**Bridge coordinate measuring machine, 700 × 700 × 600 mm**

**Who needs it and why**
- Railway workshops, public test institutes and technical colleges, which buy by tender. They check machined parts and castings against drawings.
- Their own staff keep a machine running for many years, so the stock of different spares must stay small and covers must come off with hand tools.

**What it must do**
- Measure over 700 mm across, 700 mm in depth and 600 mm in height.
- Reach the top and four sides of a part in one set-up, without anyone turning the probe by hand.
- Take workpieces up to 560 kg and 800 mm wide.
- Move at 250 mm/s on each axis.
- Keep length error within 4 µm + L/200 (L in mm), tested to ISO 10360-2.
- Volume: 200 machines a year.

**Where it stands**
- Measuring room at 20 ±1 °C, with machine tools running nearby.
- Floor space 1,700 × 1,600 mm, height 3,100 mm.
- No heavier than 1,500 kg without the workpiece.

**What it connects to**
- Existing fixtures: M12 threads on a 200 mm grid.
- Compressed air: 1/4 NPT, 6 to 10 bar, at most 100 normal litres a minute.
- The customer's controller cabinet: 24 V DC, 350 W continuous. No mains voltage in the machine.

**Safety**
- Nothing may drop when power or air fails.
- The operator can stop it at the machine and from a hand console. It must not restart by itself.
- It must notice a hand or an object under the descending probe.

**Design reasoning**

## What the numbers ask for

The error budget at 700 mm is 4 + 3.5 = 7.5 µm. Guides, beam and joints therefore have to repeat to about a micron, and the remaining steady errors are mapped. The load cases are 560 kg on the table, a bridge accelerated from one side, and a vertical axis that loses its power.

## Moving the bridge, not the work

| Choice | Taken | Weighed against | Why it loses |
|---|---|---|---|
| Depth axis | bridge moves, about 170 kg | table moves under a fixed bridge | 560 kg of work plus some 250 kg of table: 350 N gives 0.43 m/s², against 2.1 m/s² |
| Guides | air pads on lapped faces | ball rails | rolling elements add friction and waviness at the micron level |
| Beam | alumina tube | same section in aluminium | sags 3.6 µm under the carriage, against 0.7 µm |
| Drive | toothed belt | ball screw | stiffer, but its run-out pushes the slide sideways each turn |
| Ram weight | air cylinder | motor alone | holds 100 N all day out of 145 N rated, and heats the tower |

Beam sag: the section is 100 × 203 with 15 mm walls, so I = 39.5 × 10⁶ mm⁴. About 490 N of carriage and ram stands mid-way in a 990 mm span, and F·L³/48EI gives 0.7 µm.

## A table that stays flat

The table is granite, 1189 × 1041 × 205. As a simple beam over its 788 mm support spacing it sags 1.3 µm under 5500 N; at 150 mm thick it would sag 3.2 µm. Sixteen bonded M12 inserts make the 200 mm grid.

It rests on four rubber dampers, one near each corner, with a levelling foot below each. Three could not rock on an uneven floor, but with a single one midway on the left, work in a left corner would tip the table. With four, 8.3 kN of granite at mid-depth, 5.5 kN of work centred over the table's very corner and 1.7 kN of bridge at the end of its travel still balance some 75 mm inside the dampers. The one at that corner takes about two thirds of these 15.5 kN, or 10 kN, within its 12 kN. With the granite on, the feet are turned until all four bear and the dampers are squeezed alike to 0.2 mm, which is 0.4 kN.

## Guiding from one side

A granite guideway on the right overhangs the table by 66 mm. Pads can therefore run on its top, both sides and underside. The left column only needs one pad on the table.

The guideway's length follows from travel 700, overrun 6, absorber strokes 50, pad spacing 455 and pad diameter 100. That is 1311 mm; it is 1321 long.

Driving on the right turns the bridge. With the carriage far left, the centre of mass is about 625 mm from the belt. A peak of 350 N puts 350 × 625/455 = 480 N on a side pad, which is preloaded to 550 N. The pad stays loaded, with only 70 N left.

There are 29 pads in four sizes, with porous carbon faces that survive landing when the air fails. Fifteen sit on rigid screws and set the geometry. Fourteen sit on disc springs and press the slides against them. Twenty-four dowels hold the measuring loop; eleven of the twelve pairs enter a hole and a slot, so their spacing may scatter.

## One drive, used three times

All three axes share the motor, 10:1 belt stage, shaft, bearings and 20-tooth pinion, which keeps the spares few.

- **Speed:** the pinion moves 100 mm a turn, so 250 mm/s needs 1500 rpm from a 3000 rpm motor.
- **Force:** 0.25 Nm × 10 / 15.9 mm = 157 N, or 145 N after losses. The bridge then reaches full speed in 0.3 s.
- **Peak:** 350 N on Y and Z, and 150 N on X, where the pad preloads set the limit.

The Y motor sits on the granite. The X motor rides on the carriage along a fixed belt.

## A ram that cannot fall

The ram weighs about 10 kg with its head. A 25 mm cylinder with a 6 mm rod has 463 mm² of area, so 2.2 bar carries 102 N. A spring-applied 5 Nm brake on the upper pulley holds 5/0.0159 = 314 N, three times the weight.

Two stop channels each drop a relay, and a restart needs a deliberate reset. Two light barriers look down beside the ram and report what their beams meet.

## Materials and processes at 200 a year

| Pieces | Material | Process | What it asks of the shape |
|---|---|---|---|
| Table, guideway | granite | bought lapped | plain blocks |
| Beam, ram | alumina | bought ground | straight tubes, bonded threads |
| Columns, tower front | aluminium 6063-T6 | extruded, ends machined | one section, screw bosses inside |
| Drive foot, carriage | aluminium A356 | sand cast, milled | 1.2° draft, stock on seats |
| Saddles, shoe, carriage plates | aluminium 6061-T6 | milled | flat blocks |
| Air pads | aluminium 6061-T6, carbon | turned, milled, bonded, lapped | round bodies |
| Stand | steel S235 | sawn, welded | square tube |
| Fixed covers | steel DC01 | laser-cut, bent | straight bends, open corners |
| Moving covers | aluminium 5052-H32 | laser-cut, bent | as above, but lighter |
| Housing ends | ABS | thermoformed | 3 mm wall, 1° draft |
| Caps, console | ABS | injection moulded | even walls, 0.6° draft |

The motors, belts, scales, read heads, dampers, absorbers, indexing head and probe are bought.

## Getting air and signals to the ram

Four cables and one air hose run through a chain in the housing tray, up behind the right column and through a second chain behind the beam to the carriage. One cable loops down into the hollow ram. A board on the mast gathers the X and Z signals, so that few cables need to flex.

## Building and opening it

1. Weld the stand, lower the granite onto its dampers and turn the four feet until they share the load.
2. Set the right column and foot over the guideway, then close the foot underneath with the keeper. Stand the left column on its pad and cover both columns.
3. Build the carriage round the beam and bolt the beam to both columns.
4. Add the X drive and the mast with the Z drive, then bring in the ram from the front.
5. Square the axes on the rigid pads, then preload the sprung ones. Those behind the ram are set before it goes in.
6. Fit the Y drive, the cables and the other covers, then map the errors.

The tower's sides unhook sideways once its back and their own screws are off. The ram's two rear pads can only be changed with the ram removed.

## Check against the brief

| Target | Verdict |
|---|---|
| 700 × 700 × 600 mm | met, with 3 mm before each stop |
| Top and four sides | met with the probe level for parts up to about 500 mm across (700 − 2 × 99 mm of probe), from 104 mm above the table; beyond that to be tested with the probe slanted, up to about 630 mm (700 − 64 mm of ram, less clearance); a wider part leaves the ram no room beside it and is missed: does the buyer need its sides, at the cost of a larger machine? |
| 560 kg | met anywhere on the table: it balances 75 mm inside its dampers at worst, and the fullest one carries 10 of its 12 kN |
| 800 mm wide | met: 920 mm clear |
| 250 mm/s | met: 1500 of the motor's 3000 rpm |
| Length error | to be tested; at 21 °C a 700 mm steel part grows 8 µm and the glass-ceramic scales hardly at all, which alone exceeds 7.5 µm. The part's temperature must be measured and corrected for, and the machine needs a sensor for it |
| Floor space and height | met: 1527 × 1430 plus about 55 mm for the console's cable, 2800 high |
| 1,500 kg | met: 1,284 kg |
| M12 on 200 mm grid | met: sixteen inserts, four by four |
| Air | 1/4 NPT and 6 to 10 bar met; flow to be tested, estimate 50 l/min |
| 24 V, 350 W continuous, no mains | met: 3 × 4.2 A × 24 V + 48 W = 350 W, with no reserve. The Y read head and encoder need 5 V, which the cabinet doesn't offer, so a converter on the machine board makes it: 0.3 A, about 2 W. Of the 48 W, the circuits behind the stop relays take up to 24 W and all 5 V converters about 6 W, which leaves 18 W for the air valve, lamps and light barriers. Y and Z at their 10.5 A peak, with X at the 4.3 A that its 150 N takes, briefly bring this to about 655 W: can the buyer's cabinet give that? |
| Nothing drops | met: 314 N against 100 N |
| Stops, no self-restart | to be tested |
| Hand under the probe | missed: two beams miss whatever lies beside them. Z must also cap its downward force and back off when its motor meets resistance; the cap must be worked out and tested for a hand |
| Few spares, hand tools | met for drives and covers: one motor, motor belt and bearing size on all axes, and hex keys of 2.5 and 3 mm for the cover screws |

Weak spots I accept or still have to settle:

- **Soft belts.** I estimate first modes near 8 Hz on Y and 17 Hz on X. The table on its dampers lies near 14 Hz, between them. Settling time and floor vibration need a test.
- **Unequal columns.** The left side has 130 mm more aluminium than the right, where granite fills that height. The beam tilts about 2 µm per kelvin.
- **Belt clamps.** The 350 N peak is 35 N a tooth on the pinion's ten teeth, but 44 N on the clamp's eight. Ten teeth are what the peak was set by, so the clamp must grow from 40 to 50 mm to hold ten as well, and then needs a pull test.
- **Y absorbers.** The bridge is about 170 kg, so a type for 150 kg would fall short. They are specified for 205 kg at this speed (170, plus 15 for the turning rotor and wheel, plus a tenth) with the drive's 350 N still pushing. That is 6.4 J of motion and 8.8 J of push, 15 J a stroke, which the supplier has yet to confirm for this size.
- **X absorbers.** They are specified for 60 kg, but carriage and ram are about 50 kg, and the same sum gives 72 kg (50, plus 15, plus a tenth) with the drive's 150 N still pushing. That is 2.3 J of motion and 1.5 J of push, 3.8 J a stroke. They must give way to a type for this load, confirmed with the supplier.
- **Lowest position.** The stylus is 2 mm above the table when the ram meets its buffer. At full speed the ram and its turning parts, about 25 kg, bring 0.8 J, which squeezes rubber of some 0.1 kN/mm by 4 mm even without the drive's push, so the stylus would strike. The buffer's compression must be measured, and Z's range and both its stops raised to clear it.

## An unseen hand and a wide part

Z's force cap and raised stops, the longer belt clamps, the part's temperature sensor and the stronger X absorbers are not in the model that follows. They hold up the release, as do the supplier's word on the Y absorbers and the buyer's answers on parts over 630 mm wide and on the cabinet's peak power.

design.py (build123d, millimetres) builds the pieces and their assembly, and ends with product, the parts list, where each made piece names the folder of its shop programs. Its other words: bodies: what moves as one, the first standing still; joins: how the copies of a body hold; joints: a tree, each at 0 in the pose drawn; stops: copies that meet at the end of a range; couples: gears, screws, belts and cables; cables: drawn only; order: each copy with the way it comes from, and how far; show: about six seconds of the product at work; slings: cloth or cord fast to two bodies; carries: the load of its use; yearly: how many are made in a year; spec: the ratings, loads, sizes and flows of such a product; drives: what moves each axis; tools: tool points with their payload. Part 1 of 6:

FILE: design.py
"""Moving-bridge coordinate measuring machine, 700 x 700 x 600, with a two-axis indexing head."""

import math
from functools import cache
from typing import NamedTuple

from build123d import *


# Machine frame: x across from the table's left edge, y back from its front edge, z up from the floor.
# The bridge's origin is its rear face, the carriage's its middle, the ram's its lower end.
RIGHT, BACK, UP = Vector(1, 0, 0), Vector(0, 1, 0), Vector(0, 0, 1)
LEFT, FRONT, DOWN = -RIGHT, -BACK, -UP

# ---------------------------------------------------------------- travel and pose
Y_TRAVEL, X_TRAVEL, Z_TRAVEL = (352, 1052), (238, 938), (1101, 1701)
OVERRUN = 3  # from each end of the measuring range to its shock absorber or buffer; the limit switch is set between them
BRIDGE_Y, CARRIAGE_X, RAM_Z = 828, 695, 1554
RAM_Y = -300

# ---------------------------------------------------------------- table and stand
TABLE_X, TABLE_Y, TABLE_Z = (0, 1189), (0, 1041), (645, 850)
TOP, MID_Y = TABLE_Z[1], TABLE_Y[1] / 2
WAY_X, WAY_Y, WAY_Z = (1090, 1255), (-140, 1181), (TOP, 980)  # guideway section
INSERT_FIRST, INSERT_PITCH, INSERT_ROWS = (256, 144.8), 200, 4
INSERT_D, INSERT_H, INSERT_SUNK, INSERT_GROOVES = 20, 30, 0.5, (-22, -12)
INSERTS = [(INSERT_FIRST[0] + i * INSERT_PITCH, INSERT_FIRST[1] + j * INSERT_PITCH) for i in range(INSERT_ROWS) for j in range(INSERT_ROWS)]
STAND_X, STAND_Y = (244, 1032), (219, 822)
SUPPORTS = [(x, y) for x in STAND_X for y in STAND_Y]  # one at each corner, so that no work on the table can tip it
TUBE, TUBE_WALL, TUBE_R, RAIL_Z = 80, 8, 12, (125, 539)  # stand frame
BOSS, BOSS_T, SPINDLE_D = 50, 16, 16
FLOOR_PLATE_D, FLOOR_PLATE_H, DIMPLE = 150, 22, 5
SPINDLE_L, SPINDLE_FLATS, SPINDLE_GRIP, SPINDLE_THREAD, DAMPER_D, DAMPER_H = 100, 13, 24, 28, 125, 50
BASE_X, BASE_Y, BASE_Z = (85, 1191), (85, 956), (20, 635)
SHEET, BASE_RETURN, BASE_LIP = 1.5, 28, 20
STAY_D, STAY_Z, SIDE_SCREW_Z = 16, (197, 439), (66, 532)
STAY_L = STAND_Y[0] - TUBE / 2 - BASE_Y[0] - SHEET

# ---------------------------------------------------------------- drive housing
HOUSING_X, HOUSING_Y, HOUSING_Z = (1020, 1430), (-283, 1244), (645, 1110)
SHOULDER_X, SHOULDER_Z, FLANK_R, SHOULDER_R, EDGE_R = 1336, 985, 400, 30, 14
HOUSING_SECTION = [(HOUSING_X[0], HOUSING_Z[0], EDGE_R), (HOUSING_X[1], HOUSING_Z[0], EDGE_R), (HOUSING_X[1], SHOULDER_Z, FLANK_R),
                   (SHOULDER_X, HOUSING_Z[1], SHOULDER_R), (HOUSING_X[0], HOUSING_Z[1], EDGE_R)]
SLOT_X, SEAM = (1067, 1255), 0.5
FORMED_WALL, FORMED_DRAFT, FORMED_R = 3, 1, 8
NOSE_BROW, NOSE_CREASE, NOSE_CHIN, NOSE_FOOT = (-206, 1110), (-212, 980), (-270, 858), (-208, 645)  # y, z at its sides
NOSE_BOW, NOSE_OPENING = 23, 150
PANEL_AT, PANEL_SIZE, PANEL_T = (1218, 918), (265, 92), 2
BEZEL, BEZEL_DROP, BEZEL_H = (330, 116), 16, 4
SWITCH_D, STOP_X, KEY_X, SELECTOR_X, LAMPS = 22, -62, 0, 52, [(50, 30), (74, 24)]
TRAY_X, TRAY_Y, TRAY_Z, TRAY_NOTCH = (1040, 1412), (-196, 1230), (597, 643), (1194, 80)
TRAY_FLOOR = TRAY_Z[0] + SHEET
SOCKET_D, SOCKET_Z, SOCKET_Y, AIR_INLET_D, AIR_INLET_X, EARTH_AT = 25, 621, (330, 380, 430), 20, 1290, (1385, 280)
NPT_D = 13.72  # the air port is 1/4 NPT
RIB_T, RIB_WINDOW, RIB_DUCT, RIB_NOTCH = 15, ((1044, 1305), (798, 1055)), ((1315, 1385), (820, 990)), ((1250, 1320), (590, 640))
RIB_Y = (-RIB_T / 2, TABLE_Y[1] + RIB_T / 2)
STRINGER, STRINGERS = 20, [(1280, 1098.5), (1418.5, 830), (1418.5, 675)]
SILL, SILL_T, SILL_SCREW_Z = (20, 40), 4, 878
BELLOWS_X, BELLOWS_Z, PLEAT, CLOTH = (1062, 1260), (1078, 1104), 16, 1
LEDGE, LEDGE_T, LEDGE_Z = 20, 3, 1074.5  # the rails that the bellows ride on
Y_STOP_T, Y_STOP_AT = 10, ((1110, 1037), (1215, 1032))  # shock absorber and limit switch
MACHINE_BOARD, MACHINE_BOARD_AT, BOARD_T, BOARD_EDGE, SPACER_H = (162, 102), (1295, 730), 1.6, 6, 8
MACHINE_PLUGS = {"Supply": (-54, -42), "Console": (-28, -42), "Carriage": (-2, -42), "Air": (4, -30), "Y 5 V": (-15, -30), "Stop": (-58, 42), "Key": (-44, 42), "Selector": (-26, 42),
                 "Lamp 1": (-8, 42), "Lamp 2": (3, 42), "Y limit 1": (14, 42), "Y limit 2": (25, 42),
                 "Drives": (42, -42), "Y motor": (22, -29), "X motor": (42, -29), "Z motor": (62, -29)}

# ---------------------------------------------------------------- air pads
FILM, CARBON_T, PAD_H, PAD_GAP = 0.008, 4, 16, 19  # PAD_GAP: from the guide to the wall that holds the screw
PAD_SIZES = {"Main": 100, "Large": 80, "Medium": 60, "Small": 40}  # at 5 bar they bear 2200, 1330, 660 and 270 N
PAD_BALL, PAD_SEAT, PAD_SCREW_D, PAD_SCREW_END, PAD_SPRINGS_END, PAD_SLOT = 8, 4, 12, 43, 27, 2
SEAT_D, SEAT_Z, SEAT_HOLE, BOND_GAP = 11, (8, 13), 3.2, 0.05
RETAINER, BEAD_D, NECK_D, NECK_Z = (10, 20, 1), 10.8, 9.6, (15.8, 20)  # a soft washer on the pad's back snaps over a bead of its screw
LIGHT, HEAVY = 150, 550  # preloads in N
BALL_Z = SEAT_Z[1] - PAD_SEAT + PAD_BALL / 2 * math.sqrt(2)
PORT_Z, PORT_SPOT_D, PORT_SUNK, TEE_OUT, TEE_L = 10, 10, 1, 12, 24
GROOVE_IN, GROOVE_W, GROOVE_H, SPOT_D = 9, 2, 1.2, 26

# ---------------------------------------------------------------- drive unit, alike on all three axes
# Its z is the shaft, z = 0 the carrier plate's inner face, and the motor lies along +y.
CARRIER_T, SHAFT_D, SHAFT_Z, SHAFT_FLAT = 6, 10, (-57, 32), 4.5
BEARING_D, BEARING_W, BEARING_RING, BEARING_Z = 26, 8, 15.1, (-26, -8)
BLOCK_X, BLOCK_Y, BLOCK_Z, BLOCK_PAD_Z, SHAFT_HOLE = (-25, 25), (-34, 19), (-28, 0), -41, 22
LAND_D, HUB_D = 14, 22
PINION_TEETH, BELT_PITCH, PINION_R, PINION_FLANGE_D, PINION_SCREW_Z = 20, 5, 15.5, 35, -33
SHAFT_FLATS = ((PINION_SCREW_Z - 5, PINION_SCREW_Z + 5), (8, SHAFT_Z[1]))
HUB_KEY, HUB_KEY_L, HUB_KEY_Z, KEYWAY_FLOOR, KEYWAY_TOP = 3, 14, (-45, 24), 3.2, 6.4  # DIN 6885; floor and top from the axis
BELT_W, BELT_BACK, BELT_TOOTH, BELT_Z = 16, 1, 1.2, -47  # T5 x 16
ROLLER_D, ROLLER_W, ROLLER_X = 16, 11, 9
ROLLER_Y, ROLLER_LIFT = -(PINION_R + BELT_BACK + ROLLER_D / 2), 0.5
STUD_D, STUD_L, STUD_PLAIN, LOOP_STUD_L = 6, 16, 8, 10  # the KR16's stud is plain next to its shoulder
LOOP_ROLLER_D, LOOP_ROLLER_W, LOOP_ROLLER_AT, LOOP_PAD, LOOP_PAD_Z = 30, 17, (30, -16), 20, -36  # these wrap the X belt half round its pinion
LOOP_ROLLER_LIFT = LOOP_PAD_Z - BELT_Z - LOOP_ROLLER_W / 2
NIP_GUARD_X, NIP_GUARD_Y, NIP_GUARD_Z, NIP_GUARD_BACK = 47, (-27, 13), (-58, -6), (-36, -39)  # its inside; y and top of the wall behind the belt
WHEEL_TEETH, MOTOR_TEETH, WHEEL_Z, WHEEL_GROOVE, WHEEL_GROOVE_H = 180, 18, (13, 24), 1.3, 0.76  # for a 2GT belt, of 2 mm pitch
WHEEL_R, MOTOR_PINION_R = (teeth / math.pi - 0.254 for teeth in (WHEEL_TEETH, MOTOR_TEETH))
HUB_SCREW_Z, COLLAR_SCREW_Z, COLLAR_H = 28, 11.5, 16
MOTOR_Y, MOTOR_D, MOTOR_L, MOTOR_SHAFT, MOTOR_PILOT, MOTOR_PCD = 85, 54, 110, 6, 22, 40
HAT_T, HAT_TOP, HAT_LEG, HAT_FOOT, HAT_W, SLOT_PLAY = 2.5, 36.5, 36, 57, 50, 4
BRAKE_D, BRAKE_Z = 58, (6, 40)
CLAMP, CLAMP_T, CLAMP_HOLES, CLAMP_GROOVE = (40, 34), 4, 12, (2.5, 1.3)
CLAMP_GROOVES = [(k + 0.5) * BELT_PITCH - CLAMP[0] / 2 for k in range(CLAMP[0] // BELT_PITCH)]
READER_PLATE_T, READER_PLATE_SEAT, READER_PLATE_SCREWS = 4, (2, 50), (19, 8)  # the seat's offset and diameter; screws, across and along
SCALE_L, SCALE_W, SCALE_T, CARRIER_W, CARRIER_H, READER, READER_SEAT_D = 740, 10, 2.5, 16, 4, (36, 16, 14), 42
BUFFER_D, BUFFER_L, SENSOR_D, SENSOR_L = 25, 20, 8, 50
SENSOR_OUT = {"Y": 29, "X": 21, "Z": 11}  # from its plate; bridge and carriage slide past their switches, and keep them open over the whole stroke
# Shock absorbers: thread, pitch, body, its part ahead of the plate, stroke and button. From 250 mm/s, with the drive still pushing, they need about 610 N on Y and 380 N on X.
ABSORBERS = {"Y": (14, 1.5, 92, 47, 25, 10), "X": (12, 1, 60, 4, 10, 6)}
Y_STROKE, X_STROKE = (ABSORBERS[axis][4] for axis in "YX")
MAGNET_D, MAGNET_H, MAGNET_SUNK, MAGNET_HOLE, MAGNET_IN = 10, 3, 0.5, 10.1, 8
CLEAT, CLEAT_T, CLEAT_L, CLEAT_HOLE = 25, 4, 20, 15
MANIFOLD, CHAIN_W, CHAIN_H, CHAIN_LINK, CHAIN_SIDE = (60, 22, 14), 50, 24, 30, 6

# ---------------------------------------------------------------- bridge
Y_PULLEYS, Y_PULLEY_Z, POST_D, POST_L = (70.5, 970.5), 735, 14, 72
Y_CARRIER_X = TABLE_X[1] + POST_L
Y_BELT_X, Y_BELT_TOP = Y_CARRIER_X + BELT_Z, Y_PULLEY_Z + PINION_R + BELT_BACK
FOOT_MID, FOOT_L, FOOT_PADS_APART = -181.5, 560, 455
FOOT_TOP, FOOT_X, FOOT_HEM, CAST_DRAFT, CAST_R = 1025, (1051, 1297), 870, 1.2, 6
FOOT_Y, FOOT_PADS_Y = ((FOOT_MID - length / 2, FOOT_MID + length / 2) for length in (FOOT_L, FOOT_PADS_APART))
KEEPER_X, KEEPER_Z, KEEPER_SCREW_X, HOLD_DOWN_X = (1197, 1294), (TOP - PAD_GAP - 16, TOP - PAD_GAP), 1285.5, 1222
STRIKER, STRIKER_L = 25, 40
TONGUE_T, TONGUE_W, YOKE_L, YOKE_H, YOKE_PIN = 5, 60, 50, 25, 17
Y_CHAIN_X, Y_CHAIN_END, X_CHAIN_Y, X_CHAIN_END, X_CHAIN_R = 1345, FOOT_MID - TONGUE_W / 2, -42, 25, 55
LEFT_X, LEFT_FRONT, LEFT_R, LEFT_HEM = (0, 96), -262, 46, 856
RIGHT_X, RIGHT_FRONT, RIGHT_R, RIGHT_HEM = (1080, 1244), -307, (75, 70), 1103
LEFT_PLAN = [(LEFT_X[1], 0), (LEFT_X[0], 0, LEFT_R), (LEFT_X[0], LEFT_FRONT, LEFT_R), (LEFT_X[1], LEFT_FRONT, LEFT_R)]
RIGHT_PLAN = [(RIGHT_X[0], RIGHT_FRONT, RIGHT_R[0]), (RIGHT_X[1], RIGHT_FRONT, RIGHT_R[0]), (RIGHT_X[1], 0, RIGHT_R[1]), (RIGHT_X[0], 0)]
CAP_Z, CAP_WALL, COVER_SEAM_Y, COVER_SCREW_Y, PANEL_RETURN = (1735, 1950), 2.6, -165, -177, 30
CAP_EDGE_R, CAP_WINDOW_IN, CAP_WINDOW_LEAN = 2.5, 5.5, 2  # the window for the beam cuts so far into the rear wall, and further at its foot
MOULD_DRAFT = 0.6
LEFT_FACE, RIGHT_FACE = LEFT_X[1] - 2 * SHEET, RIGHT_X[0] + 2 * SHEET  # the columns' inner faces
LEFT_COLUMN = [(LEFT_FACE, -85, 3), (23, -85, 10), (23, -238, 10), (35, -250, 10), (66, -250, 10), (LEFT_FACE, -215, 10)]
RIGHT_COLUMN = [(RIGHT_FACE, -65, 3), (RIGHT_FACE, -228, 10), (1100, -255, 10), (1196, -255, 10), (1213, -238, 10), (1213, -65, 10)]
LEFT_PORTS, RIGHT_PORTS = [(50, -234), (36, -97), (66, -97)], [(x, y) for x in (1110, 1188) for y in (-243, -77)]
LEFT_PINS, RIGHT_PINS = [(35, -210), (35, -125)], [(1095, -110), (1201, -210)]  # the columns' bosses for dowels
SPANNER_WINDOW, SPANNER_WINDOW_H = (-170, -110), 36
COLUMN_WALL, PORT_BOSS, SHOE_Z, SADDLE_Z = 8, 18, (TOP + PAD_GAP, TOP + PAD_GAP + 16), (1717, 1737)
BEAM_X, BEAM_Y, BEAM_Z, BEAM_WALL = (28, 1208), (-215, -115), (SADDLE_Z[1], 1940), 15
BEAM_MID_Y, BEAM_COVER_Z, BEAM_COVER_LIPS = sum(BEAM_Y) / 2, (1713, BEAM_Z[1]), (-70, -27)
END_PLATE_T, END_PLATE_Y, X_STOP_AT, END_DUCT = 10, (-113, -6), ((-89, 1800), (-75, 1850)), (X_CHAIN_Y, 1768)
END_PLATE_X = (LEFT_FACE - END_PLATE_T / 2, RIGHT_FACE + END_PLATE_T / 2)
COLLAR_Y, COLLAR_TOP, COLLAR_T, COLLAR_DUCT = (-322, 8), 1102, 2, ((1095, 1160), (-70, -22))
ANCHOR_T, ANCHOR_GAP, ANCHOR_STUD_D, ANCHOR_STUD_L, ANCHOR_STUD_IN, ANCHOR_NUT_H = 18, 25, 8, 65, 15, 6.8
RISER_X, RISER_W, RISER_END, CLIP_Z, CLIP_W, CLIP_SCREW_X, TRIM = 1130, 8, -23.5, (1250, 1550), 14, 1145, 1.5  # the cables behind the right column

# ---------------------------------------------------------------- carriage, tower and ram
RAM, RAM_WALL, RAM_L, RAM_CAP_T, RAM_LUG_H, ADAPTER_T = 64, 10, 970, 14, 40, 16
CARRIAGE_W, CARRIAGE_Z, GUIDE_Z, GUIDE_W = 244, (1706, 1975), (1718, 2015), 136
WALL_Y = (RAM_Y + RAM / 2 + PAD_GAP, BEAM_Y[0] - PAD_GAP)  # the wall between ram and beam
CAST_SKIN, PLATE_T = 1.5, 14
GUIDE_FRONT, REAR_PLATE_Y = RAM_Y - RAM / 2 - PAD_GAP, (BEAM_Y[1] + PAD_GAP, BEAM_Y[1] + PAD_GAP + PLATE_T)
ROOF_Z, SOLE_Z = (BEAM_Z[1] + PAD_GAP, CARRIAGE_Z[1]), (CARRIAGE_Z[0], BEAM_Z[0] - PAD_GAP)
X_PADS_X, X_TOP_PADS_X, X_PADS_Z, Z_PADS_Z, Z_PAD_OFF = 88, 108, (1772, 1905), (1745, 1868, 1990), 11
X_PULLEY, ROOF_HOSE_AT, READER_DUCT = (-38, -62), (72, -130), (62, 1838)
X_BELT_Y, X_BELT_Z = X_PULLEY[1] - LOOP_ROLLER_AT[1] + LOOP_ROLLER_D / 2, CARRIAGE_Z[1] + BELT_Z
MAST_Y, MAST_LIP, MAST_TOP, MAST_BEND, Z_PULLEYS = -203, -243, 2783.5, 9, (2040, 2740)
MAST_WINDOWS = [((-40, 85), (2130, 2290)), ((-85, 85), (2470, 2620))]
MAST_FOOT, MAST_HEAD_Z, BRACKET_T = (24, 36, 200), 2722, 6
Z_STOP, Z_STOP_X, Z_STOP_HOLES = (60, 40, 50), -75, 12
CARRIAGE_BOARD, CARRIAGE_BOARD_AT = (112, 82), (-40, 2380)
CARRIAGE_PLUGS = {"Brake": (-34, 32), "Z limit 2": (-22, 32), "Z limit 1": (-10, 32), "Guard 1": (4, 32), "Head": (28, 32), "X reader": (8, 14), "Z reader": (36, 14), "Balance": (-46, -2),
                  "Signals": (24, -10), "Control": (-31, -32), "X limit": (-11, -32), "X encoder": (3, -32), "Z encoder": (19, -32), "Guard 2": (34, -32)}
CYLINDER_D, CYLINDER_BORE, CYLINDER_L, CYLINDER_ROD, CYLINDER_NOSE = 28, 25, 665, 6, 20
ROD_END, ROD_END_H, ROD_IN, ROD_PORT, ROD_BORE = 20, 40, 9, 16, 3
ROD_END_Z = MAST_TOP - BRACKET_T - ROD_END_H
RAM_CABLE_AT, GLAND_D, ROD_HOLE, ROD_WASHER_T, READER_WASHER_T = (17, -17), 12, 8.5, 1.6, 0.5
TOWER_W, TOWER_FRONT, TOWER_Z, TOWER_R, TOWER_LIPS = 250, -383, (1695, 2800), 30, (88, 75)
TOWER_HEM, TOWER_PAD_WINDOW, TOWER_TOE, TOE_SCREW_Z = 1946, (-218, -125, 1959), 1712, 1727
FRONT_W, FRONT_STEP, FRONT_APEX, FRONT_HEM, FRONT_WALL, FRONT_FLANGE = 214, -398, -425, 1715, 2.5, 4
FRONT_PORTS, FRONT_PORT_D, LID_Z = [(-60, -412), (60, -412)], 9, TOWER_Z[1] - SHEET
SHOULDER_D, SHOULDER_L = 5.5, 2  # the sides' front lips hook behind the heads of shoulder screws
GUARDS = [(-44, -343), (44, -343)]
HEAD_W, HEAD_NECK, HEAD_CENTRE, HEAD_BALL, HEAD_FACE, HEAD_PLATE_D = 56, -115, -147, 62, -24, 50
PROBE_Y, PROBE_Z, PROBE_D, STYLUS_L, RUBY_D = -55, (-229, -179), 13, 15.5, 3

# ---------------------------------------------------------------- console and reference sphere
CONSOLE_AT, CONSOLE, CONSOLE_Z, CONSOLE_SLOPE, CONSOLE_WALL, CONSOLE_STEP = (935, 201), (312, 155), (8, 37, 69), 8, 2.5, 3
CONSOLE_RIM, CONSOLE_EDGE_R = CONSOLE_Z[1] + 3, 2
CONSOLE_BOSSES, CONSOLE_BOARD, CONSOLE_BOARD_Z = [(x, y) for x in (-88, 88) for y in (-58, 58)], (162, 86), 17
CONSOLE_FEET, GLAND_AT, GLAND_HOLE = [(x, y) for x in (-132, 132) for y in (-54, 54)], (52, 23), 12.5
JOYSTICKS, JOYSTICK_HOLE, CONSOLE_STOP, CONSOLE_KNOB = [(-124, -42), (124, -42)], 37, (124, 45), (-124, 45)
KEYPAD, KEY, DISPLAY, DISPLAY_AT = (190, 130), 14, (72, 28), (-22, -8)
CONSOLE_PLUGS = {"Cable": (72, 12), "Joystick 1": (-60, -22), "Joystick 2": (60, -22), "Knob": (-60, 22), "Stop": (54, 33), "Keypad": (-15, -32)}
SPHERE_INSERT, SPHERE_BASE_D, SPHERE_BASE_T, SPHERE_BASE_Y = INSERTS[10], 100, 12, -25
SPHERE_POST_AT, SPHERE_POST_D, SPHERE_POST_H, SPHERE_STUD = (-6, -43), 20, 103, 11
STEM_D, STEM_THREAD, STEM_RISE, STEM_BEND, STEM_R, STEM_REACH, SPHERE_D = 8, 12, 8, 42, 24, 48, 25

# ---------------------------------------------------------------- threads
PITCH = {2.9: 1.3, 3: 0.5, 4: 0.7, 5: 0.8, 6: 1.0, 8: 1.25, 12: 1.75, 16: 2.0}
CLEARANCE = {2.9: 3.4, 3: 3.4, 4: 4.5, 5: 5.5, 6: 6.6, 8: 9, 12: 13.5}
CLINCH_HOLE = 5.4
CAP, BUTTON, SUNK, TAPPING, SHOULDER = "ISO4762", "ISO7380", "ISO10642", "TAPPING", "DIN 923"


def mid(ends):
    return (ends[0] + ends[1]) / 2


def span(ends):
    return ends[1] - ends[0]


def about(centre, size):
    return centre - size / 2, centre + size / 2


def corners(width, depth, centre=(0, 0)):
    return [(x, y) for x in about(centre[0], width) for y in about(centre[1], depth)]


def frame(origin, up=UP, along=None):
    return Location(Plane(origin, x_dir=along, z_dir=up))


class Seat(NamedTuple):
    """A place on one of the moving bodies."""
    body: str
    place: Location

    def at(self, origin=(0, 0, 0), up=UP, along=None, body=None):
        return Seat(body or self.body, self.place * frame(origin, up, along))

    def by(self, place, body=None):
        return Seat(body or self.body, self.place * place)

    def point(self, p=(0, 0, 0)):
        return [round(v, 4) for v in (self.place * Pos(*p)).position]

    def way(self, v=UP):
        return [round(b - a, 4) for a, b in zip(self.point(), self.point(v))]


class Screws(NamedTuple):
    """A row of like screws: their heads bear at seats, and they clamp grip in the direction way."""
    name: str
    kind: str
    d: float
    length: float
    grip: float
    way: Vector
    seats: list
    on: list


class Dowels(NamedTuple):
    """A row of dowel pins: they cross a joint at seats, from the piece that is there first in the direction way."""
    name: str
    d: float
    length: float
    way: Vector
    seats: list
    on: Seat


class Pad(NamedTuple):
    """An air pad at a point of its guide; its screw stands in a wall of that thickness, and is rigid unless it has a preload."""
    host: str
    size: str
    at: tuple
    normal: Vector
    port: Vector
    wall: float
    preload: int = 0

    @property
    def place(self):
        return frame(self.at, self.normal, self.port)

    @property
    def tee(self):
        return Vector(self.at) + self.normal * PORT_Z + self.port * (PAD_SIZES[self.size] / 2 - PORT_SUNK + TEE_OUT)


# ---------------------------------------------------------------- frames of the links and units
MACHINE = Seat("frame", Rot(0, 0, 90))
BRIDGE = MACHINE.at((0, BRIDGE_Y, 0), body="bridge")
CARRIAGE = BRIDGE.at((CARRIAGE_X, 0, 0), body="carriage")
QUILL = CARRIAGE.at((0, RAM_Y, RAM_Z), body="ram")
DESK = MACHINE.at((*CONSOLE_AT, TOP), UP, FRONT)
DESK_TOP = Pos(0, 0, CONSOLE_Z[2]) * Rot(CONSOLE_SLOPE, 0, 0)
GLAND = Pos(CONSOLE[0] / 2 - CONSOLE_STEP, 0, CONSOLE_RIM) * Rot(0, MOULD_DRAFT, 0) * frame((0, GLAND_AT[0], GLAND_AT[1] - CONSOLE_RIM), RIGHT, BACK)
SPHERE = MACHINE.at((*SPHERE_INSERT, TOP))
RIBS = [MACHINE.at((0, y, 0)) for y in RIB_Y]
END_PANELS = [MACHINE.at((mid(BASE_X), y, 0), UP, along) for y, along in zip(BASE_Y, (RIGHT, LEFT))]
SIDE_PANELS = [MACHINE.at((x, MID_Y, 0), UP, along) for x, along in zip(BASE_X, (FRONT, BACK))]
END_PLATES = [BRIDGE.at((x, 0, 0)) for x in END_PLATE_X]

Y_UNIT, Y_IDLER = (frame((Y_CARRIER_X, y, Y_PULLEY_Z), RIGHT, FRONT) for y in Y_PULLEYS)
X_UNIT = frame((*X_PULLEY, CARRIAGE_Z[1]), UP, LEFT)
Z_UNIT, Z_IDLER = (frame((0, MAST_Y, z), BACK, along) for z, along in zip(Z_PULLEYS, (UP, DOWN)))
DRIVES = {"Y": MACHINE.by(Y_UNIT), "X": CARRIAGE.by(X_UNIT), "Z": CARRIAGE.by(Z_UNIT)}
IDLERS = {"Y": MACHINE.by(Y_IDLER), "Z": CARRIAGE.by(Z_IDLER)}
BLOCKS = [*DRIVES.values(), *IDLERS.values()]
SHAFTS = [s.at(body=f"{axis} shaft") for axis, s in DRIVES.items()] + [s.at(body=f"{axis} idler") for axis, s in IDLERS.items()]
ROTORS = [s.at((0, MOTOR_Y, 0), body=f"{axis} motor") for axis, s in DRIVES.items()]
ROLLER_SPOTS = [(side * ROLLER_X, ROLLER_Y) for side in (-1, 1)]
ROLLERS = {f"{axis} roller": DRIVES[axis].at((*p, BLOCK_PAD_Z), DOWN) for axis, p in zip("YZ", ROLLER_SPOTS)}  # these keep the belts from riding up on their pinions
LOOP_ROLLER_SPOTS = [(side * LOOP_ROLLER_AT[0], LOOP_ROLLER_AT[1]) for side in (-1, 1)]
LOOP_ROLLERS = {f"X roller {k}": DRIVES["X"].at((*p, LOOP_PAD_Z), DOWN) for k, p in enumerate(LOOP_ROLLER_SPOTS, 1)}

SLOPE = math.atan2(NOSE_CREASE[0] - NOSE_CHIN[0], NOSE_CREASE[1] - NOSE_CHIN[1])
NOSE_FACE = frame((PANEL_AT[0], NOSE_CREASE[0] - (NOSE_CREASE[1] - PANEL_AT[1]) * math.tan(SLOPE), PANEL_AT[1]), Vector(0, -math.cos(SLOPE), math.sin(SLOPE)), RIGHT)
PANEL = MACHINE.by(NOSE_FACE * Pos(0, 0, BEZEL_H + PANEL_T))

# Scales and their readers: x along the travel, z away from the guide.
Y_SCALE_X, X_SCALE_Z, Z_SCALE_X, Z_READER_Z = 1231, mid(BEAM_Z), 22, 1808
SCALES = [MACHINE.at((Y_SCALE_X, MID_Y, WAY_Z[1]), UP, BACK), BRIDGE.at((mid(X_TRAVEL), BEAM_Y[1], X_SCALE_Z), BACK, RIGHT),
          QUILL.at((Z_SCALE_X, RAM / 2, Z_READER_Z - mid(Z_TRAVEL)), BACK, UP)]
Y_READER = frame((Y_SCALE_X, FOOT_MID, WAY_Z[1] + PAD_GAP), UP, BACK)
X_READER = frame((0, REAR_PLATE_Y[0], X_SCALE_Z), BACK, RIGHT)
Z_READER = frame((Z_SCALE_X, WALL_Y[0], Z_READER_Z), BACK, UP)
READERS = [BRIDGE.by(Y_READER), CARRIAGE.by(X_READER), CARRIAGE.by(Z_READER)]

# Manifolds: x along the main bore, outlets toward +y.
Y_MANIFOLD, FOOT_HOSE_AT, FOOT_LEAD_AT = frame((1162, -285, FOOT_TOP), UP, LEFT), (1156, -318), (Y_SCALE_X, -225)
X_MANIFOLD = frame((40, -124, CARRIAGE_Z[1]), UP, FRONT)
Z_MANIFOLD = frame((0, GUIDE_FRONT - PLATE_T, 1865), FRONT, RIGHT)
MANIFOLDS = [BRIDGE.by(Y_MANIFOLD), CARRIAGE.by(X_MANIFOLD), CARRIAGE.by(Z_MANIFOLD)]

# Belt clamps: z = 0 is the face of the yoke, anchor or lug that takes the belt's back, x runs along the belt.
YOKE = frame((Y_BELT_X, FOOT_MID, Y_BELT_TOP), DOWN, BACK)
YOKE_SIDE = YOKE * frame((0, CLAMP[1] / 2, -YOKE_PIN), BACK, RIGHT)
ANCHOR_OUT = END_PLATE_T / 2 + ANCHOR_GAP + CLAMP[0] / 2
ANCHORS = [frame((x + side * ANCHOR_OUT, X_BELT_Y, X_BELT_Z), BACK, LEFT * side) for x, side in zip(END_PLATE_X, (-1, 1))]
RAM_LUG = frame((-PINION_R - BELT_BACK, MAST_Y + BELT_Z - RAM_Y, RAM_L + RAM_LUG_H / 2), RIGHT, UP)

# End stops: z points at the moving link.
Z_STOP_LEVELS = (Z_TRAVEL[0] - OVERRUN + RAM_L - BUFFER_L, Z_TRAVEL[1] + OVERRUN + RAM_L + RAM_CAP_T + BUFFER_L)
Z_STOPS = [frame((Z_STOP_X, MAST_Y, z), up, along) for z, up, along in zip(Z_STOP_LEVELS, (UP, DOWN), (RIGHT, LEFT))]
STOPS, SENSOR_HOLES = ([*(MACHINE.at((Y_STOP_AT[k][0], y, Y_STOP_AT[k][1]), way) for y, way in zip(WAY_Y, (BACK, FRONT))),
                        *(BRIDGE.at((x, *X_STOP_AT[k]), way) for x, way in ((LEFT_FACE, RIGHT), (RIGHT_FACE, LEFT))),
                        *(CARRIAGE.by(stop).at((side * Z_STOP_HOLES, BELT_Z, 0)) for stop in Z_STOPS)] for k, side in enumerate((1, -1)))
SENSORS = [s.at((0, 0, SENSOR_OUT[axis])) for s, axis in zip(SENSOR_HOLES, "YYXXZZ")]
# Strikers on the foot: x = 0 is the face that meets the absorber.
STRIKERS = [frame((Y_STOP_AT[0][0], y + way.Y * sum(ABSORBERS["Y"][3:]) - (end - way.Y * OVERRUN), FOOT_TOP), UP, way) for y, end, way in zip(WAY_Y, Y_TRAVEL, (BACK, FRONT))]

# The magnets that open the limit switches: z points out of the moving link.
Y_MAGNETS = [frame((Y_STOP_AT[1][0], y, FOOT_TOP)) for y in about(FOOT_MID, FOOT_L - 2 * MAGNET_IN)]
X_MAGNETS = [frame((x, REAR_PLATE_Y[1], X_STOP_AT[1][1]), BACK) for x in about(0, CARRIAGE_W - 2 * MAGNET_IN)]
Z_MAGNETS = [frame((Z_STOP_X + side * Z_STOP_HOLES, MAST_Y + BELT_Z - RAM_Y, z), UP * side) for side, z in ((-1, RAM_L), (1, RAM_L + RAM_CAP_T))]

# Cleats: the plain leg lies on z = 0 along +x, the tapped leg on x = 0 along +z.
JACK_CLEAT = frame((BLOCK_X[1] + 8, 0, 0), DOWN, RIGHT)
COLLAR_CLEATS = [frame((x, y, COLLAR_TOP - COLLAR_T), way, DOWN) for x, y, way in ((1148, -255, FRONT), (1190, -65, BACK))]
BEAM_CLEAT_Z = (1815, 1890)
BEAM_CLEATS = [frame((x, -SHEET, z), way, FRONT) for x, way in ((LEFT_FACE, RIGHT), (RIGHT_FACE, LEFT)) for z in BEAM_CLEAT_Z]
TOWER_CLEAT_Y = -107
TOWER_CLEATS = [frame((side * (TOWER_W / 2 - SHEET), TOWER_CLEAT_Y, CARRIAGE_Z[1]), UP, LEFT * side) for side in (-1, 1)]
END_CLEATS = [frame((x + side * END_PLATE_T / 2, BEAM_Y[1], X_BELT_Z - 13), BACK, RIGHT * side) for x, side in zip(END_PLATE_X, (-1, 1))]  # these take the X belt's pull
CLEATS = [*(s.by(JACK_CLEAT) for s in IDLERS.values()), *map(BRIDGE.by, COLLAR_CLEATS + BEAM_CLEATS), *map(CARRIAGE.by, TOWER_CLEATS), *map(BRIDGE.by, END_CLEATS)]

# Cable chains: x along the runs, origin under the fixed end.
Y_CHAIN = frame((Y_CHAIN_X, mid(Y_TRAVEL) + Y_CHAIN_END, TRAY_FLOOR), UP, BACK)
X_CHAIN = frame((mid(X_TRAVEL) + X_CHAIN_END, X_CHAIN_Y, BEAM_COVER_Z[0] + SHEET), UP, LEFT)
Y_CHAIN_RISE, X_CHAIN_RISE = KEEPER_Z[0] - TONGUE_T - TRAY_FLOOR, 2 * X_CHAIN_R + CHAIN_H
Y_CHAIN_OUT, X_CHAIN_OUT = BRIDGE_Y - mid(Y_TRAVEL), mid(X_TRAVEL) - CARRIAGE_X
CHAIN_FEET = [MACHINE.by(Y_CHAIN), BRIDGE.by(X_CHAIN)]
CHAIN_HEADS = [CHAIN_FEET[0].at((Y_CHAIN_OUT, 0, Y_CHAIN_RISE), DOWN, RIGHT, "bridge"), CHAIN_FEET[1].at((X_CHAIN_OUT, 0, X_CHAIN_RISE), DOWN, RIGHT, "carriage")]
X_CHAIN_TOP = BEAM_COVER_Z[0] + SHEET + X_CHAIN_RISE

# ---------------------------------------------------------------- pads, in the order in which each hose passes them
# The drive's peak of 350 N turns the bridge with 480 N on a side pad and tips it with 680 N on a carrying pad, which weight and preload press down with 900.
Y_RINGS = [[Pad("Drive foot", "Large", (WAY_X[0], y, 925), LEFT, port, 16), Pad("Drive foot", "Main", (mid(RIGHT_X), y, WAY_Z[1]), UP, port, 16),
            Pad("Drive foot", "Large", (WAY_X[1], y, 925), RIGHT, port, 16, HEAVY), Pad("Keeper", "Medium", (HOLD_DOWN_X, y, TOP), DOWN, port, 16, HEAVY)]
           for y, port in zip(FOOT_PADS_Y, (BACK, FRONT))]
LEFT_PAD = Pad("Shoe", "Large", (mid(LEFT_X), BEAM_MID_Y, TOP), UP, BACK, 16)
# The ram hangs ahead of the beam, so its weight leans on the upper pad behind and the lower pads in front: these are the rigid ones.
X_RINGS = [[Pad("Carriage roof", "Medium", (side * X_TOP_PADS_X, BEAM_MID_Y, BEAM_Z[1]), UP, LEFT * side, span(ROOF_Z)),
            *[Pad("Carriage back", "Medium", (0, BEAM_Y[1], X_PADS_Z[1]), BACK, RIGHT, PLATE_T)] * (side > 0),
            Pad("Carriage back", "Medium", (side * X_PADS_X, BEAM_Y[1], X_PADS_Z[0]), BACK, LEFT * side, PLATE_T, LIGHT),
            Pad("Carriage sole", "Medium", (side * X_PADS_X, BEAM_MID_Y, BEAM_Z[0]), DOWN, LEFT * side, span(SOLE_Z), LIGHT),
            Pad("Carriage", "Medium", (side * X_PADS_X, BEAM_Y[0], X_PADS_Z[0]), FRONT, LEFT * side, span(WALL_Y)),
            *[Pad("Carriage", "Medium", (0, BEAM_Y[0], X_PADS_Z[1]), FRONT, LEFT, span(WALL_Y), LIGHT)] * (side < 0)] for side in (-1, 1)]
# The ram is squared on the pads in front and on the left, whose screws stay in reach; the sprung ones behind it are set beforehand.
Z_RINGS = [[Pad("Guide plate", "Small", (-Z_PAD_OFF, RAM_Y - RAM / 2, z), FRONT, port, PLATE_T),
            Pad("Carriage", "Small", (-RAM / 2, RAM_Y - Z_PAD_OFF, z), LEFT, port, PLATE_T),
            Pad("Carriage", "Small", (-Z_PAD_OFF, RAM_Y + RAM / 2, z), BACK, port, span(WALL_Y), LIGHT),
            Pad("Carriage", "Small", (RAM / 2, RAM_Y - Z_PAD_OFF, z), RIGHT, port, PLATE_T, LIGHT)] for z, port in ((Z_PADS_Z[0], UP), (Z_PADS_Z[2], DOWN))]
TWIST_PADS = [Pad("Carriage", "Small", (side * RAM / 2, RAM_Y + Z_PAD_OFF, Z_PADS_Z[1]), RIGHT * side, DOWN, PLATE_T, LIGHT * (side > 0)) for side in (1, -1)]
Y_PADS, X_PADS, Z_PADS = sum(Y_RINGS, []), sum(X_RINGS, []), sum(Z_RINGS, TWIST_PADS)
PADS = [*Y_PADS, LEFT_PAD, *X_PADS, *Z_PADS]
# Each hose ends in an elbow, which it enters heading this way.
RING_ENDS = [(ring[-1], way) for rings, way in ((Y_RINGS, LEFT), ([[LEFT_PAD]], RIGHT), (X_RINGS, UP), ([*Z_RINGS, TWIST_PADS], FRONT)) for ring in rings]

# ---------------------------------------------------------------- screws
END_PANEL_SCREWS = Screws("End panel screw", BUTTON, 5, 10, SHEET, BACK, [(x - mid(BASE_X), 0, z) for x in STAND_X for z in STAY_Z], END_PANELS)
SIDE_PANEL_SCREWS = Screws("Side panel screw", BUTTON, 4, 8, SHEET, BACK, [(x, 0, z) for x in about(0, span(BASE_Y) - 30) for z in SIDE_SCREW_Z], SIDE_PANELS)
RIB_SCREWS = [Screws(f"{end} rib screw", CAP, 8, 35, RIB_T, way, [(x, y - way.Y * RIB_T, z) for x in (1070, 1150) for z in (690, 760)], [MACHINE])
              for end, y, way in zip(("Front", "Rear"), TABLE_Y, (BACK, FRONT))]
STRINGER_SCREWS = [Screws(f"{end} stringer screw", CAP, 6, 30, RIB_T, way, [(x, y - way.Y * RIB_T, z) for x, z in STRINGERS], [MACHINE])
                   for end, y, way in zip(("Front", "Rear"), TABLE_Y, (BACK, FRONT))]
Y_STOP_SCREWS = [Screws(f"{end} stop screw", CAP, 8, 25, Y_STOP_T, way, [(x, y - way.Y * Y_STOP_T, 950) for x in about(mid(WAY_X), 60)], [MACHINE])
                 for end, y, way in zip(("Front", "Rear"), WAY_Y, (BACK, FRONT))]
TRAY_SCREWS = Screws("Tray screw", BUTTON, 5, 12, SHEET, UP, [(x, 0, TRAY_Z[0]) for x in (1080, 1225, 1380)], RIBS)
LEDGE_X = (BELLOWS_X[0] - 6, BELLOWS_X[1] + 6)
LEDGE_SCREWS = Screws("Ledge screw", SUNK, 3, 12, LEDGE_T, DOWN, [(x, 0, LEDGE_Z + LEDGE_T) for x in (LEDGE_X[0] + 12, LEDGE_X[1] - 12)], RIBS)
END_COVER_SCREWS = Screws("End cover screw", BUTTON, 4, 12, FORMED_WALL + 0.3, LEFT, [(HOUSING_X[1] - 0.05, 0, z) for z in (710, 795)], RIBS)
END_COVER_INNER_SCREWS = END_COVER_SCREWS._replace(name="End cover inner screw", way=RIGHT, seats=[(HOUSING_X[0] + 0.05, 0, 900)])
EARTH_SCREW = Screws("Earth screw", BUTTON, 5, 12, SHEET, UP, [(*EARTH_AT, TRAY_Z[0])], [MACHINE])
COVER_ROW = (60, MID_Y, 981)
SILL_SCREWS = Screws("Sill screw", BUTTON, 4, 12, SILL_T, DOWN, [(HOUSING_X[0] + 13.5, y, TOP + SILL_T) for y in COVER_ROW], [MACHINE])
INNER_COVER_SCREWS = Screws("Inner cover screw", BUTTON, 4, 6, SHEET, RIGHT, [(HOUSING_X[0], y, SILL_SCREW_Z) for y in about(MID_Y, 1015)], [MACHINE])
OUTER_COVER_SCREWS = Screws("Outer cover screw", BUTTON, 4, 10, SHEET, LEFT, [(HOUSING_X[1], y, z) for _, z in STRINGERS[1:] for y in COVER_ROW], [MACHINE])
BOARD_GRIP = BOARD_T + SPACER_H
MACHINE_BOARD_SEAT = RIBS[0].at((MACHINE_BOARD_AT[0], -RIB_T / 2 - SPACER_H, MACHINE_BOARD_AT[1]), FRONT, RIGHT)
AIR_UNIT_SEAT = RIBS[1].at((MACHINE_BOARD_AT[0], RIB_T / 2, MACHINE_BOARD_AT[1]), BACK, LEFT)
CARRIAGE_BOARD_PLACE = frame((CARRIAGE_BOARD_AT[0], MAST_Y + CARRIER_T + SPACER_H, CARRIAGE_BOARD_AT[1]), BACK, LEFT)
MACHINE_BOARD_HOLES, CARRIAGE_BOARD_HOLES, CONSOLE_BOARD_HOLES = (corners(w - 2 * BOARD_EDGE, h - 2 * BOARD_EDGE) for w, h in (MACHINE_BOARD, CARRIAGE_BOARD, CONSOLE_BOARD))
MACHINE_BOARD_SCREWS = Screws("Machine board screw", CAP, 4, 20, BOARD_GRIP, DOWN, [(*p, BOARD_T) for p in MACHINE_BOARD_HOLES], [MACHINE_BOARD_SEAT])
CARRIAGE_BOARD_SCREWS = Screws("Carriage board screw", CAP, 4, 16, BOARD_GRIP, DOWN, [(*p, BOARD_T) for p in CARRIAGE_BOARD_HOLES], [CARRIAGE.by(CARRIAGE_BOARD_PLACE)])
AIR_UNIT_SCREWS = Screws("Air unit screw", CAP, 4, 12, 3, DOWN, [(*p, 3) for p in MACHINE_BOARD_HOLES], [AIR_UNIT_SEAT])
REGULATOR = frame((60, MAST_Y + CARRIER_T, 2380), BACK, UP)
REGULATOR_SCREWS = Screws("Regulator screw", CAP, 4, 10, 4, DOWN, [(0, y, 4) for y in (-26, 26)], [CARRIAGE.by(REGULATOR)])

BLOCK_HOLES = corners(34, 28)
BLOCK_SCREWS = Screws("Block screw", CAP, 5, 16, CARRIER_T, DOWN, [(*p, CARRIER_T) for p in BLOCK_HOLES], BLOCKS[:4])
BRAKE_SCREWS = Screws("Brake screw", CAP, 5, 50, BRAKE_Z[1], DOWN, [(*p, BRAKE_Z[1]) for p in BLOCK_HOLES], BLOCKS[4:])
HAT_SCREWS = Screws("Motor bracket screw", CAP, 5, 8, HAT_T, DOWN, [(*p, CARRIER_T + HAT_T) for p in corners(96, 26, (0, MOTOR_Y))], BLOCKS[:3])
MOTOR_SCREWS = Screws("Motor screw", CAP, 4, 8, HAT_T, UP, [(*p, HAT_TOP - HAT_T) for p in corners(*[MOTOR_PCD / math.sqrt(2)] * 2, (0, MOTOR_Y))], BLOCKS[:3])
POST_SCREWS = Screws("Drive post screw", CAP, 6, 90, CARRIER_T + POST_L, DOWN, [(x, y, CARRIER_T) for x in (-30, 30) for y in (-42, 45)], [DRIVES["Y"], IDLERS["Y"]])
X_UNIT_SCREWS = Screws("X drive screw", CAP, 5, 16, CARRIER_T, DOWN, [(side * x, y, CARRIER_T) for side in (-1, 1) for x, y in ((38, 50), (22, 106))], [DRIVES["X"]])
NIP_GUARD_SIDES = [frame((side * NIP_GUARD_X, mid(NIP_GUARD_Y), NIP_GUARD_Z[1] - 6), RIGHT * side, BACK) for side in (-1, 1)]
NIP_GUARD_SCREWS = Screws("Nip guard screw", BUTTON, 4, 8, SHEET, DOWN, [(x, 0, SHEET) for x in (-10, 10)], [*map(DRIVES["X"].by, NIP_GUARD_SIDES)])
CLEAT_SCREWS = Screws("Cleat screw", BUTTON, 4, 10, CLEAT_T, DOWN, [(CLEAT_HOLE, 0, CLEAT_T)], CLEATS)
JACK_SCREWS = Screws("Jack screw", CAP, 4, 20, 8, LEFT, [(12, 0, CLEAT_HOLE)], CLEATS[:2])
CLAMP_SEATS = corners(2 * CLAMP_HOLES, 2 * CLAMP_HOLES)
CLAMP_SCREWS = Screws("Clamp screw", CAP, 4, 12, BELT_BACK + CLAMP_T, DOWN, [(*p, BELT_BACK + CLAMP_T) for p in CLAMP_SEATS],
                      [BRIDGE.by(YOKE), QUILL.by(RAM_LUG), *map(BRIDGE.by, ANCHORS)])
YOKE_SCREWS = Screws("Yoke screw", CAP, 5, 16, TONGUE_T, DOWN, [(x, 0, TONGUE_T) for x in (-15, 15)], [BRIDGE.by(YOKE_SIDE)])
STRIKER_SCREWS = Screws("Striker screw", CAP, 6, 30, STRIKER - 7, DOWN, [(x, 0, STRIKER - 7) for x in (13, 30)], [*map(BRIDGE.by, STRIKERS)])
READER_HOLES = (-13, 13)
READER_SCREWS = [Screws(f"{axis} reader screw", BUTTON, 3, length, wall + READER_WASHER_T, DOWN, [(x, 0, wall + READER_WASHER_T) for x in READER_HOLES], [seat])
                 for axis, length, wall, seat in zip("YX", (30, 20), (FOOT_TOP - WAY_Z[1] - PAD_GAP, PLATE_T), READERS)]
Z_READER_SCREWS = Screws("Z reader screw", SUNK, 3, 10, READER_PLATE_T, DOWN, [(x, 0, READER_PLATE_T) for x in READER_HOLES], READERS[2:])
PLATE_SCREWS = Screws("Reader plate screw", CAP, 4, 12, READER_PLATE_T, UP, [(side * READER_PLATE_SCREWS[1], READER_PLATE_SCREWS[0], 0) for side in (-1, 1)], READERS[2:])
MANIFOLD_SCREWS = Screws("Manifold screw", CAP, 4, 25, MANIFOLD[2], DOWN, [(x, -7, MANIFOLD[2]) for x in (-22, 22)], MANIFOLDS)
CHAIN_HOLES, CHAIN_FLOOR = [(15, -10), (15, 10)], 5
CHAIN_FOOT_SCREWS = Screws("Chain foot screw", BUTTON, 4, 6, SHEET, UP, [(*p, -SHEET) for p in CHAIN_HOLES], CHAIN_FEET)
Y_CHAIN_SCREWS = Screws("Y chain screw", BUTTON, 4, 10, TONGUE_T, DOWN, [(Y_CHAIN_X + y, Y_CHAIN_END + x, KEEPER_Z[0]) for x, y in CHAIN_HOLES], [BRIDGE])
X_CHAIN_SCREWS = Screws("X chain screw", BUTTON, 4, 8, CLEAT_T, DOWN, [(X_CHAIN_END - x, X_CHAIN_Y + y, X_CHAIN_TOP + CLEAT_T) for x, y in CHAIN_HOLES], [CARRIAGE])
CHAIN_ARM, CHAIN_ARM_X = (60, 30), (-6, 62)
CHAIN_ARM_SCREWS = Screws("Chain arm screw", CAP, 5, 16, CLEAT_T, FRONT, [(x, REAR_PLATE_Y[1] + CLEAT_T, X_CHAIN_TOP + 19) for x in (30, 52)], [CARRIAGE])

KEEPER_SCREWS = Screws("Keeper screw", CAP, 6, 25, 9, UP, [(KEEPER_SCREW_X, FOOT_MID + y, KEEPER_Z[0] + 7) for y in (-255, -205, -85, 85, 205, 255)], [BRIDGE])
TONGUE_SCREWS = Screws("Tongue screw", CAP, 6, 20, TONGUE_T, UP, [(*p, KEEPER_Z[0] - TONGUE_T) for p in corners(26, 36, (1266, FOOT_MID))], [BRIDGE])
FOOT_SCREWS = Screws("Foot screw", CAP, 8, 45, FOOT_TOP - WAY_Z[1] - PAD_GAP, UP, [(*p, WAY_Z[1] + PAD_GAP) for p in RIGHT_PORTS], [BRIDGE])
SHOE_SCREWS = Screws("Shoe screw", CAP, 8, 35, span(SHOE_Z), UP, [(*p, SHOE_Z[0]) for p in LEFT_PORTS], [BRIDGE])
SADDLE_SCREWS = [Screws(f"{side} saddle screw", CAP, 8, 40, span(SADDLE_Z), DOWN, [(*p, SADDLE_Z[1]) for p in ports], [BRIDGE])
                 for side, ports in (("Left", LEFT_PORTS), ("Right", RIGHT_PORTS))]

BEAM_SCREWS = [Screws(f"{side} beam screw", CAP, 8, 25, 11, UP, [(x, y, SADDLE_Z[1] - 11) for x in row for y in about(BEAM_MID_Y, 50)], [BRIDGE])
               for side, row in (("Left", (58,)), ("Right", (1115, 1180)))]
END_PLATE_SCREWS = Screws("End plate screw", CAP, 5, 25, 13, UP, [(0, y, SADDLE_Z[1] - 13) for y in (-78, -18)], END_PLATES)
CAP_SCREWS = [Screws(f"{side} cap screw", SUNK, 4, 20, CAP_Z[1] - BEAM_Z[1], DOWN, [(x, y, CAP_Z[1]) for y in about(BEAM_MID_Y, 50)], [BRIDGE])
              for side, x in (("Left", 58), ("Right", 1148))]
LEFT_ROWS, RIGHT_ROWS = (900, 1160, 1420, 1680), (1160, 1420, 1680)
COLUMN_SCREWS = [Screws(f"{side} cover screw", BUTTON, 4, 10, 2 * SHEET, way, [(x, COVER_SCREW_Y, z) for z in rows], [BRIDGE])
                 for side, x, way, rows in (("Left", LEFT_X[1], LEFT, LEFT_ROWS), ("Right", RIGHT_X[0], RIGHT, RIGHT_ROWS))]
COLUMN_BACK_SCREWS = [Screws(f"{side} back screw", BUTTON, 4, 8, SHEET, FRONT, [(x, 0, z) for z in rows], [BRIDGE])
                      for side, x, rows in (("Left", LEFT_X[1] - 20, LEFT_ROWS), ("Right", RIGHT_X[0] + 20, RIGHT_ROWS))]
COLLAR_SCREWS = Screws("Collar screw", BUTTON, 4, 6, COLLAR_T, RIGHT, [(-COLLAR_T, 0, CLEAT_HOLE)], [*map(BRIDGE.by, COLLAR_CLEATS)])
COVER_CLEAT_SCREWS = Screws("Cover cleat screw", BUTTON, 4, 6, SHEET, RIGHT, [(-SHEET, 0, CLEAT_HOLE)], CLEATS[4:10])
END_CLEAT_SCREWS = Screws("End cleat screw", BUTTON, 4, 16, END_PLATE_T, RIGHT, [(-END_PLATE_T, 0, CLEAT_HOLE)], CLEATS[10:])
CLIPS = [frame((0, RIGHT_COLUMN[0][1], z), UP, RIGHT) for z in CLIP_Z]
CLIP_SCREWS = Screws("Clip screw", BUTTON, 4, 8, TRIM, FRONT, [(CLIP_SCREW_X, TRIM, 0)], [*map(BRIDGE.by, CLIPS)])

WALL_ROW, BACK_ROW, GUIDE_ROW = (-110, -84, 84, 110), (-93, -56, 56, 93), (-59.5, 59.5)
WALL_SCREWS = Screws("Carriage wall screw", CAP, 6, 30, span(WALL_Y), BACK, [(x, WALL_Y[0], mid(z)) for x in WALL_ROW for z in (SOLE_Z, ROOF_Z)], [CARRIAGE])
BACK_SCREWS = Screws("Carriage back screw", CAP, 6, 20, 7, FRONT, [(x, REAR_PLATE_Y[0] + 7, mid(z)) for x in BACK_ROW for z in (SOLE_Z, ROOF_Z)], [CARRIAGE])
GUIDE_SCREWS = Screws("Guide plate screw", CAP, 5, 25, PLATE_T, BACK, [(x, GUIDE_FRONT - PLATE_T, z) for x in GUIDE_ROW for z in (1735, 1822, 1910, 1998)], [CARRIAGE])
MAST_FOOT_SCREWS = Screws("Mast foot screw", CAP, 6, 20, BRACKET_T, DOWN, [(x, MAST_Y - 15, CARRIAGE_Z[1] + BRACKET_T) for x in (-68, -46, 46, 68)], [CARRIAGE])
MAST_SCREWS = Screws("Mast screw", CAP, 6, 12, BRACKET_T, BACK, [(x, MAST_Y - BRACKET_T, CARRIAGE_Z[1] + 24) for x in (-56, -28, 28, 56)], [CARRIAGE])
MAST_HEAD_SCREWS = Screws("Mast head screw", CAP, 6, 12, BRACKET_T, BACK, [(x, MAST_Y - BRACKET_T, 2742) for x in (-88, -56, 56, 88)], [CARRIAGE])
ROD_SCREW = Screws("Rod end screw", CAP, 6, 16, BRACKET_T + ROD_WASHER_T, DOWN, [(0, RAM_Y, MAST_TOP + ROD_WASHER_T)], [CARRIAGE])
Z_STOP_SCREWS = Screws("Z stop screw", CAP, 5, 12, BRACKET_T, BACK, [(x, -BRACKET_T, 22) for x in (-Z_STOP_HOLES, Z_STOP_HOLES)], [*map(CARRIAGE.by, Z_STOPS)])
TOWER_SCREWS = [Screws(f"{name} tower screw", BUTTON, 4, 8, SHEET, LEFT * side, [(side * TOWER_W / 2, -227, z) for z in (1995, 2243, 2490, 2737)], [CARRIAGE])
                for name, side in (("Left", -1), ("Right", 1))]
TOES = [frame((side * TOWER_W / 2, mid(WALL_Y), TOE_SCREW_Z), RIGHT * side) for side in (-1, 1)]  # on the middle of the carriage's wall
TOE_SCREWS = Screws("Tower toe screw", BUTTON, 4, 10, SHEET, DOWN, [(0, 0, 0)], [*map(CARRIAGE.by, TOES)])
FRONT_SCREWS = Screws("Tower front screw", SHOULDER, 4, SHOULDER_L + 6, SHOULDER_L, FRONT, [(x, TOWER_FRONT + SHOULDER_L, z) for x in (-97, 97) for z in (1760, 2090, 2420, 2750)], [CARRIAGE])
TOWER_BACK_SCREWS = Screws("Tower back screw", BUTTON, 4, 8, SHEET, FRONT, [(x, 0, z) for x in (-83, 83) for z in (2030, 2390, 2750)], [CARRIAGE])
LID_SCREWS = Screws("Lid screw", BUTTON, 4, 10, SHEET, DOWN, [(*p, TOWER_Z[1]) for p in FRONT_PORTS], [CARRIAGE])
LID_SPACER_SCREWS = Screws("Lid spacer screw", BUTTON, 4, 25, TOWER_Z[1] - MAST_TOP, DOWN, [(x, -240, TOWER_Z[1]) for x in (-70, 70)], [CARRIAGE])
APRON_SCREWS = Screws("Apron screw", BUTTON, 4, 10, SHEET, UP, [(*p, FRONT_HEM - SHEET) for p in (*FRONT_PORTS, *((x, GUIDE_FRONT - PLATE_T / 2) for x in (-25, 25)))], [CARRIAGE])
RAM_CORNERS = corners(RAM - RAM_WALL, RAM - RAM_WALL)
RAM_CAP_SCREWS = Screws("Ram cap screw", CAP, 4, 25, RAM_CAP_T, DOWN, [(*p, RAM_L + RAM_CAP_T) for p in RAM_CORNERS], [QUILL])
ADAPTER_SCREWS = Screws("Adapter screw", CAP, 4, 25, ADAPTER_T, UP, [(*p, -ADAPTER_T) for p in RAM_CORNERS], [QUILL])
HEAD_SCREWS = Screws("Head screw", CAP, 4, 25, ADAPTER_T, DOWN, [(*p, 0) for p in corners(26, 26)], [QUILL])

CONSOLE_SCREWS = Screws("Console screw", TAPPING, 2.9, 13, 4, UP, [(*p, CONSOLE_Z[1] - 4) for p in CONSOLE_BOSSES], [DESK])
CONSOLE_BOARD_SCREWS = Screws("Console board screw", TAPPING, 2.9, 8, BOARD_T, DOWN, [(*p, CONSOLE_BOARD_Z + BOARD_T) for p in CONSOLE_BOARD_HOLES], [DESK])
JOYSTICK_SCREWS = Screws("Joystick screw", BUTTON, 3, 6, CONSOLE_WALL, UP, [(*p, -CONSOLE_WALL) for p in corners(35, 35)], [DESK.by(DESK_TOP).at((*p, 0)) for p in JOYSTICKS])
SPHERE_SCREW = Screws("Sphere base screw", SUNK, 12, 30, SPHERE_BASE_T, DOWN, [(0, 0, SPHERE_BASE_T)], [SPHERE])

# ---------------------------------------------------------------- dowels of the measuring loop, m6 in reamed H7 holes
DOWEL_SLOT = 1  # a pair's second dowel stands in a slot, which is so much longer than wide
GUIDEWAY_DOWELS = Dowels("Guideway dowel", 10, 40, UP, [(mid((WAY_X[0], TABLE_X[1])), y, TOP) for y in about(MID_Y, 840)], MACHINE)
FOOT_DOWELS = Dowels("Foot dowel", 6, 20, UP, [(*p, FOOT_TOP) for p in RIGHT_PINS], BRIDGE)
SADDLE_DOWELS = [Dowels(f"{side} saddle dowel", 6, 20, UP, [(*p, SADDLE_Z[0]) for p in pins], BRIDGE) for side, pins in (("Left", LEFT_PINS), ("Right", RIGHT_PINS))]
BEAM_DOWELS = [Dowels(f"{side} beam dowel", 6, 20, DOWN, [(x, BEAM_MID_Y, BEAM_Z[0]) for x in row], BRIDGE) for side, row in (("Left", (40, 80)), ("Right", (1098, 1196)))]
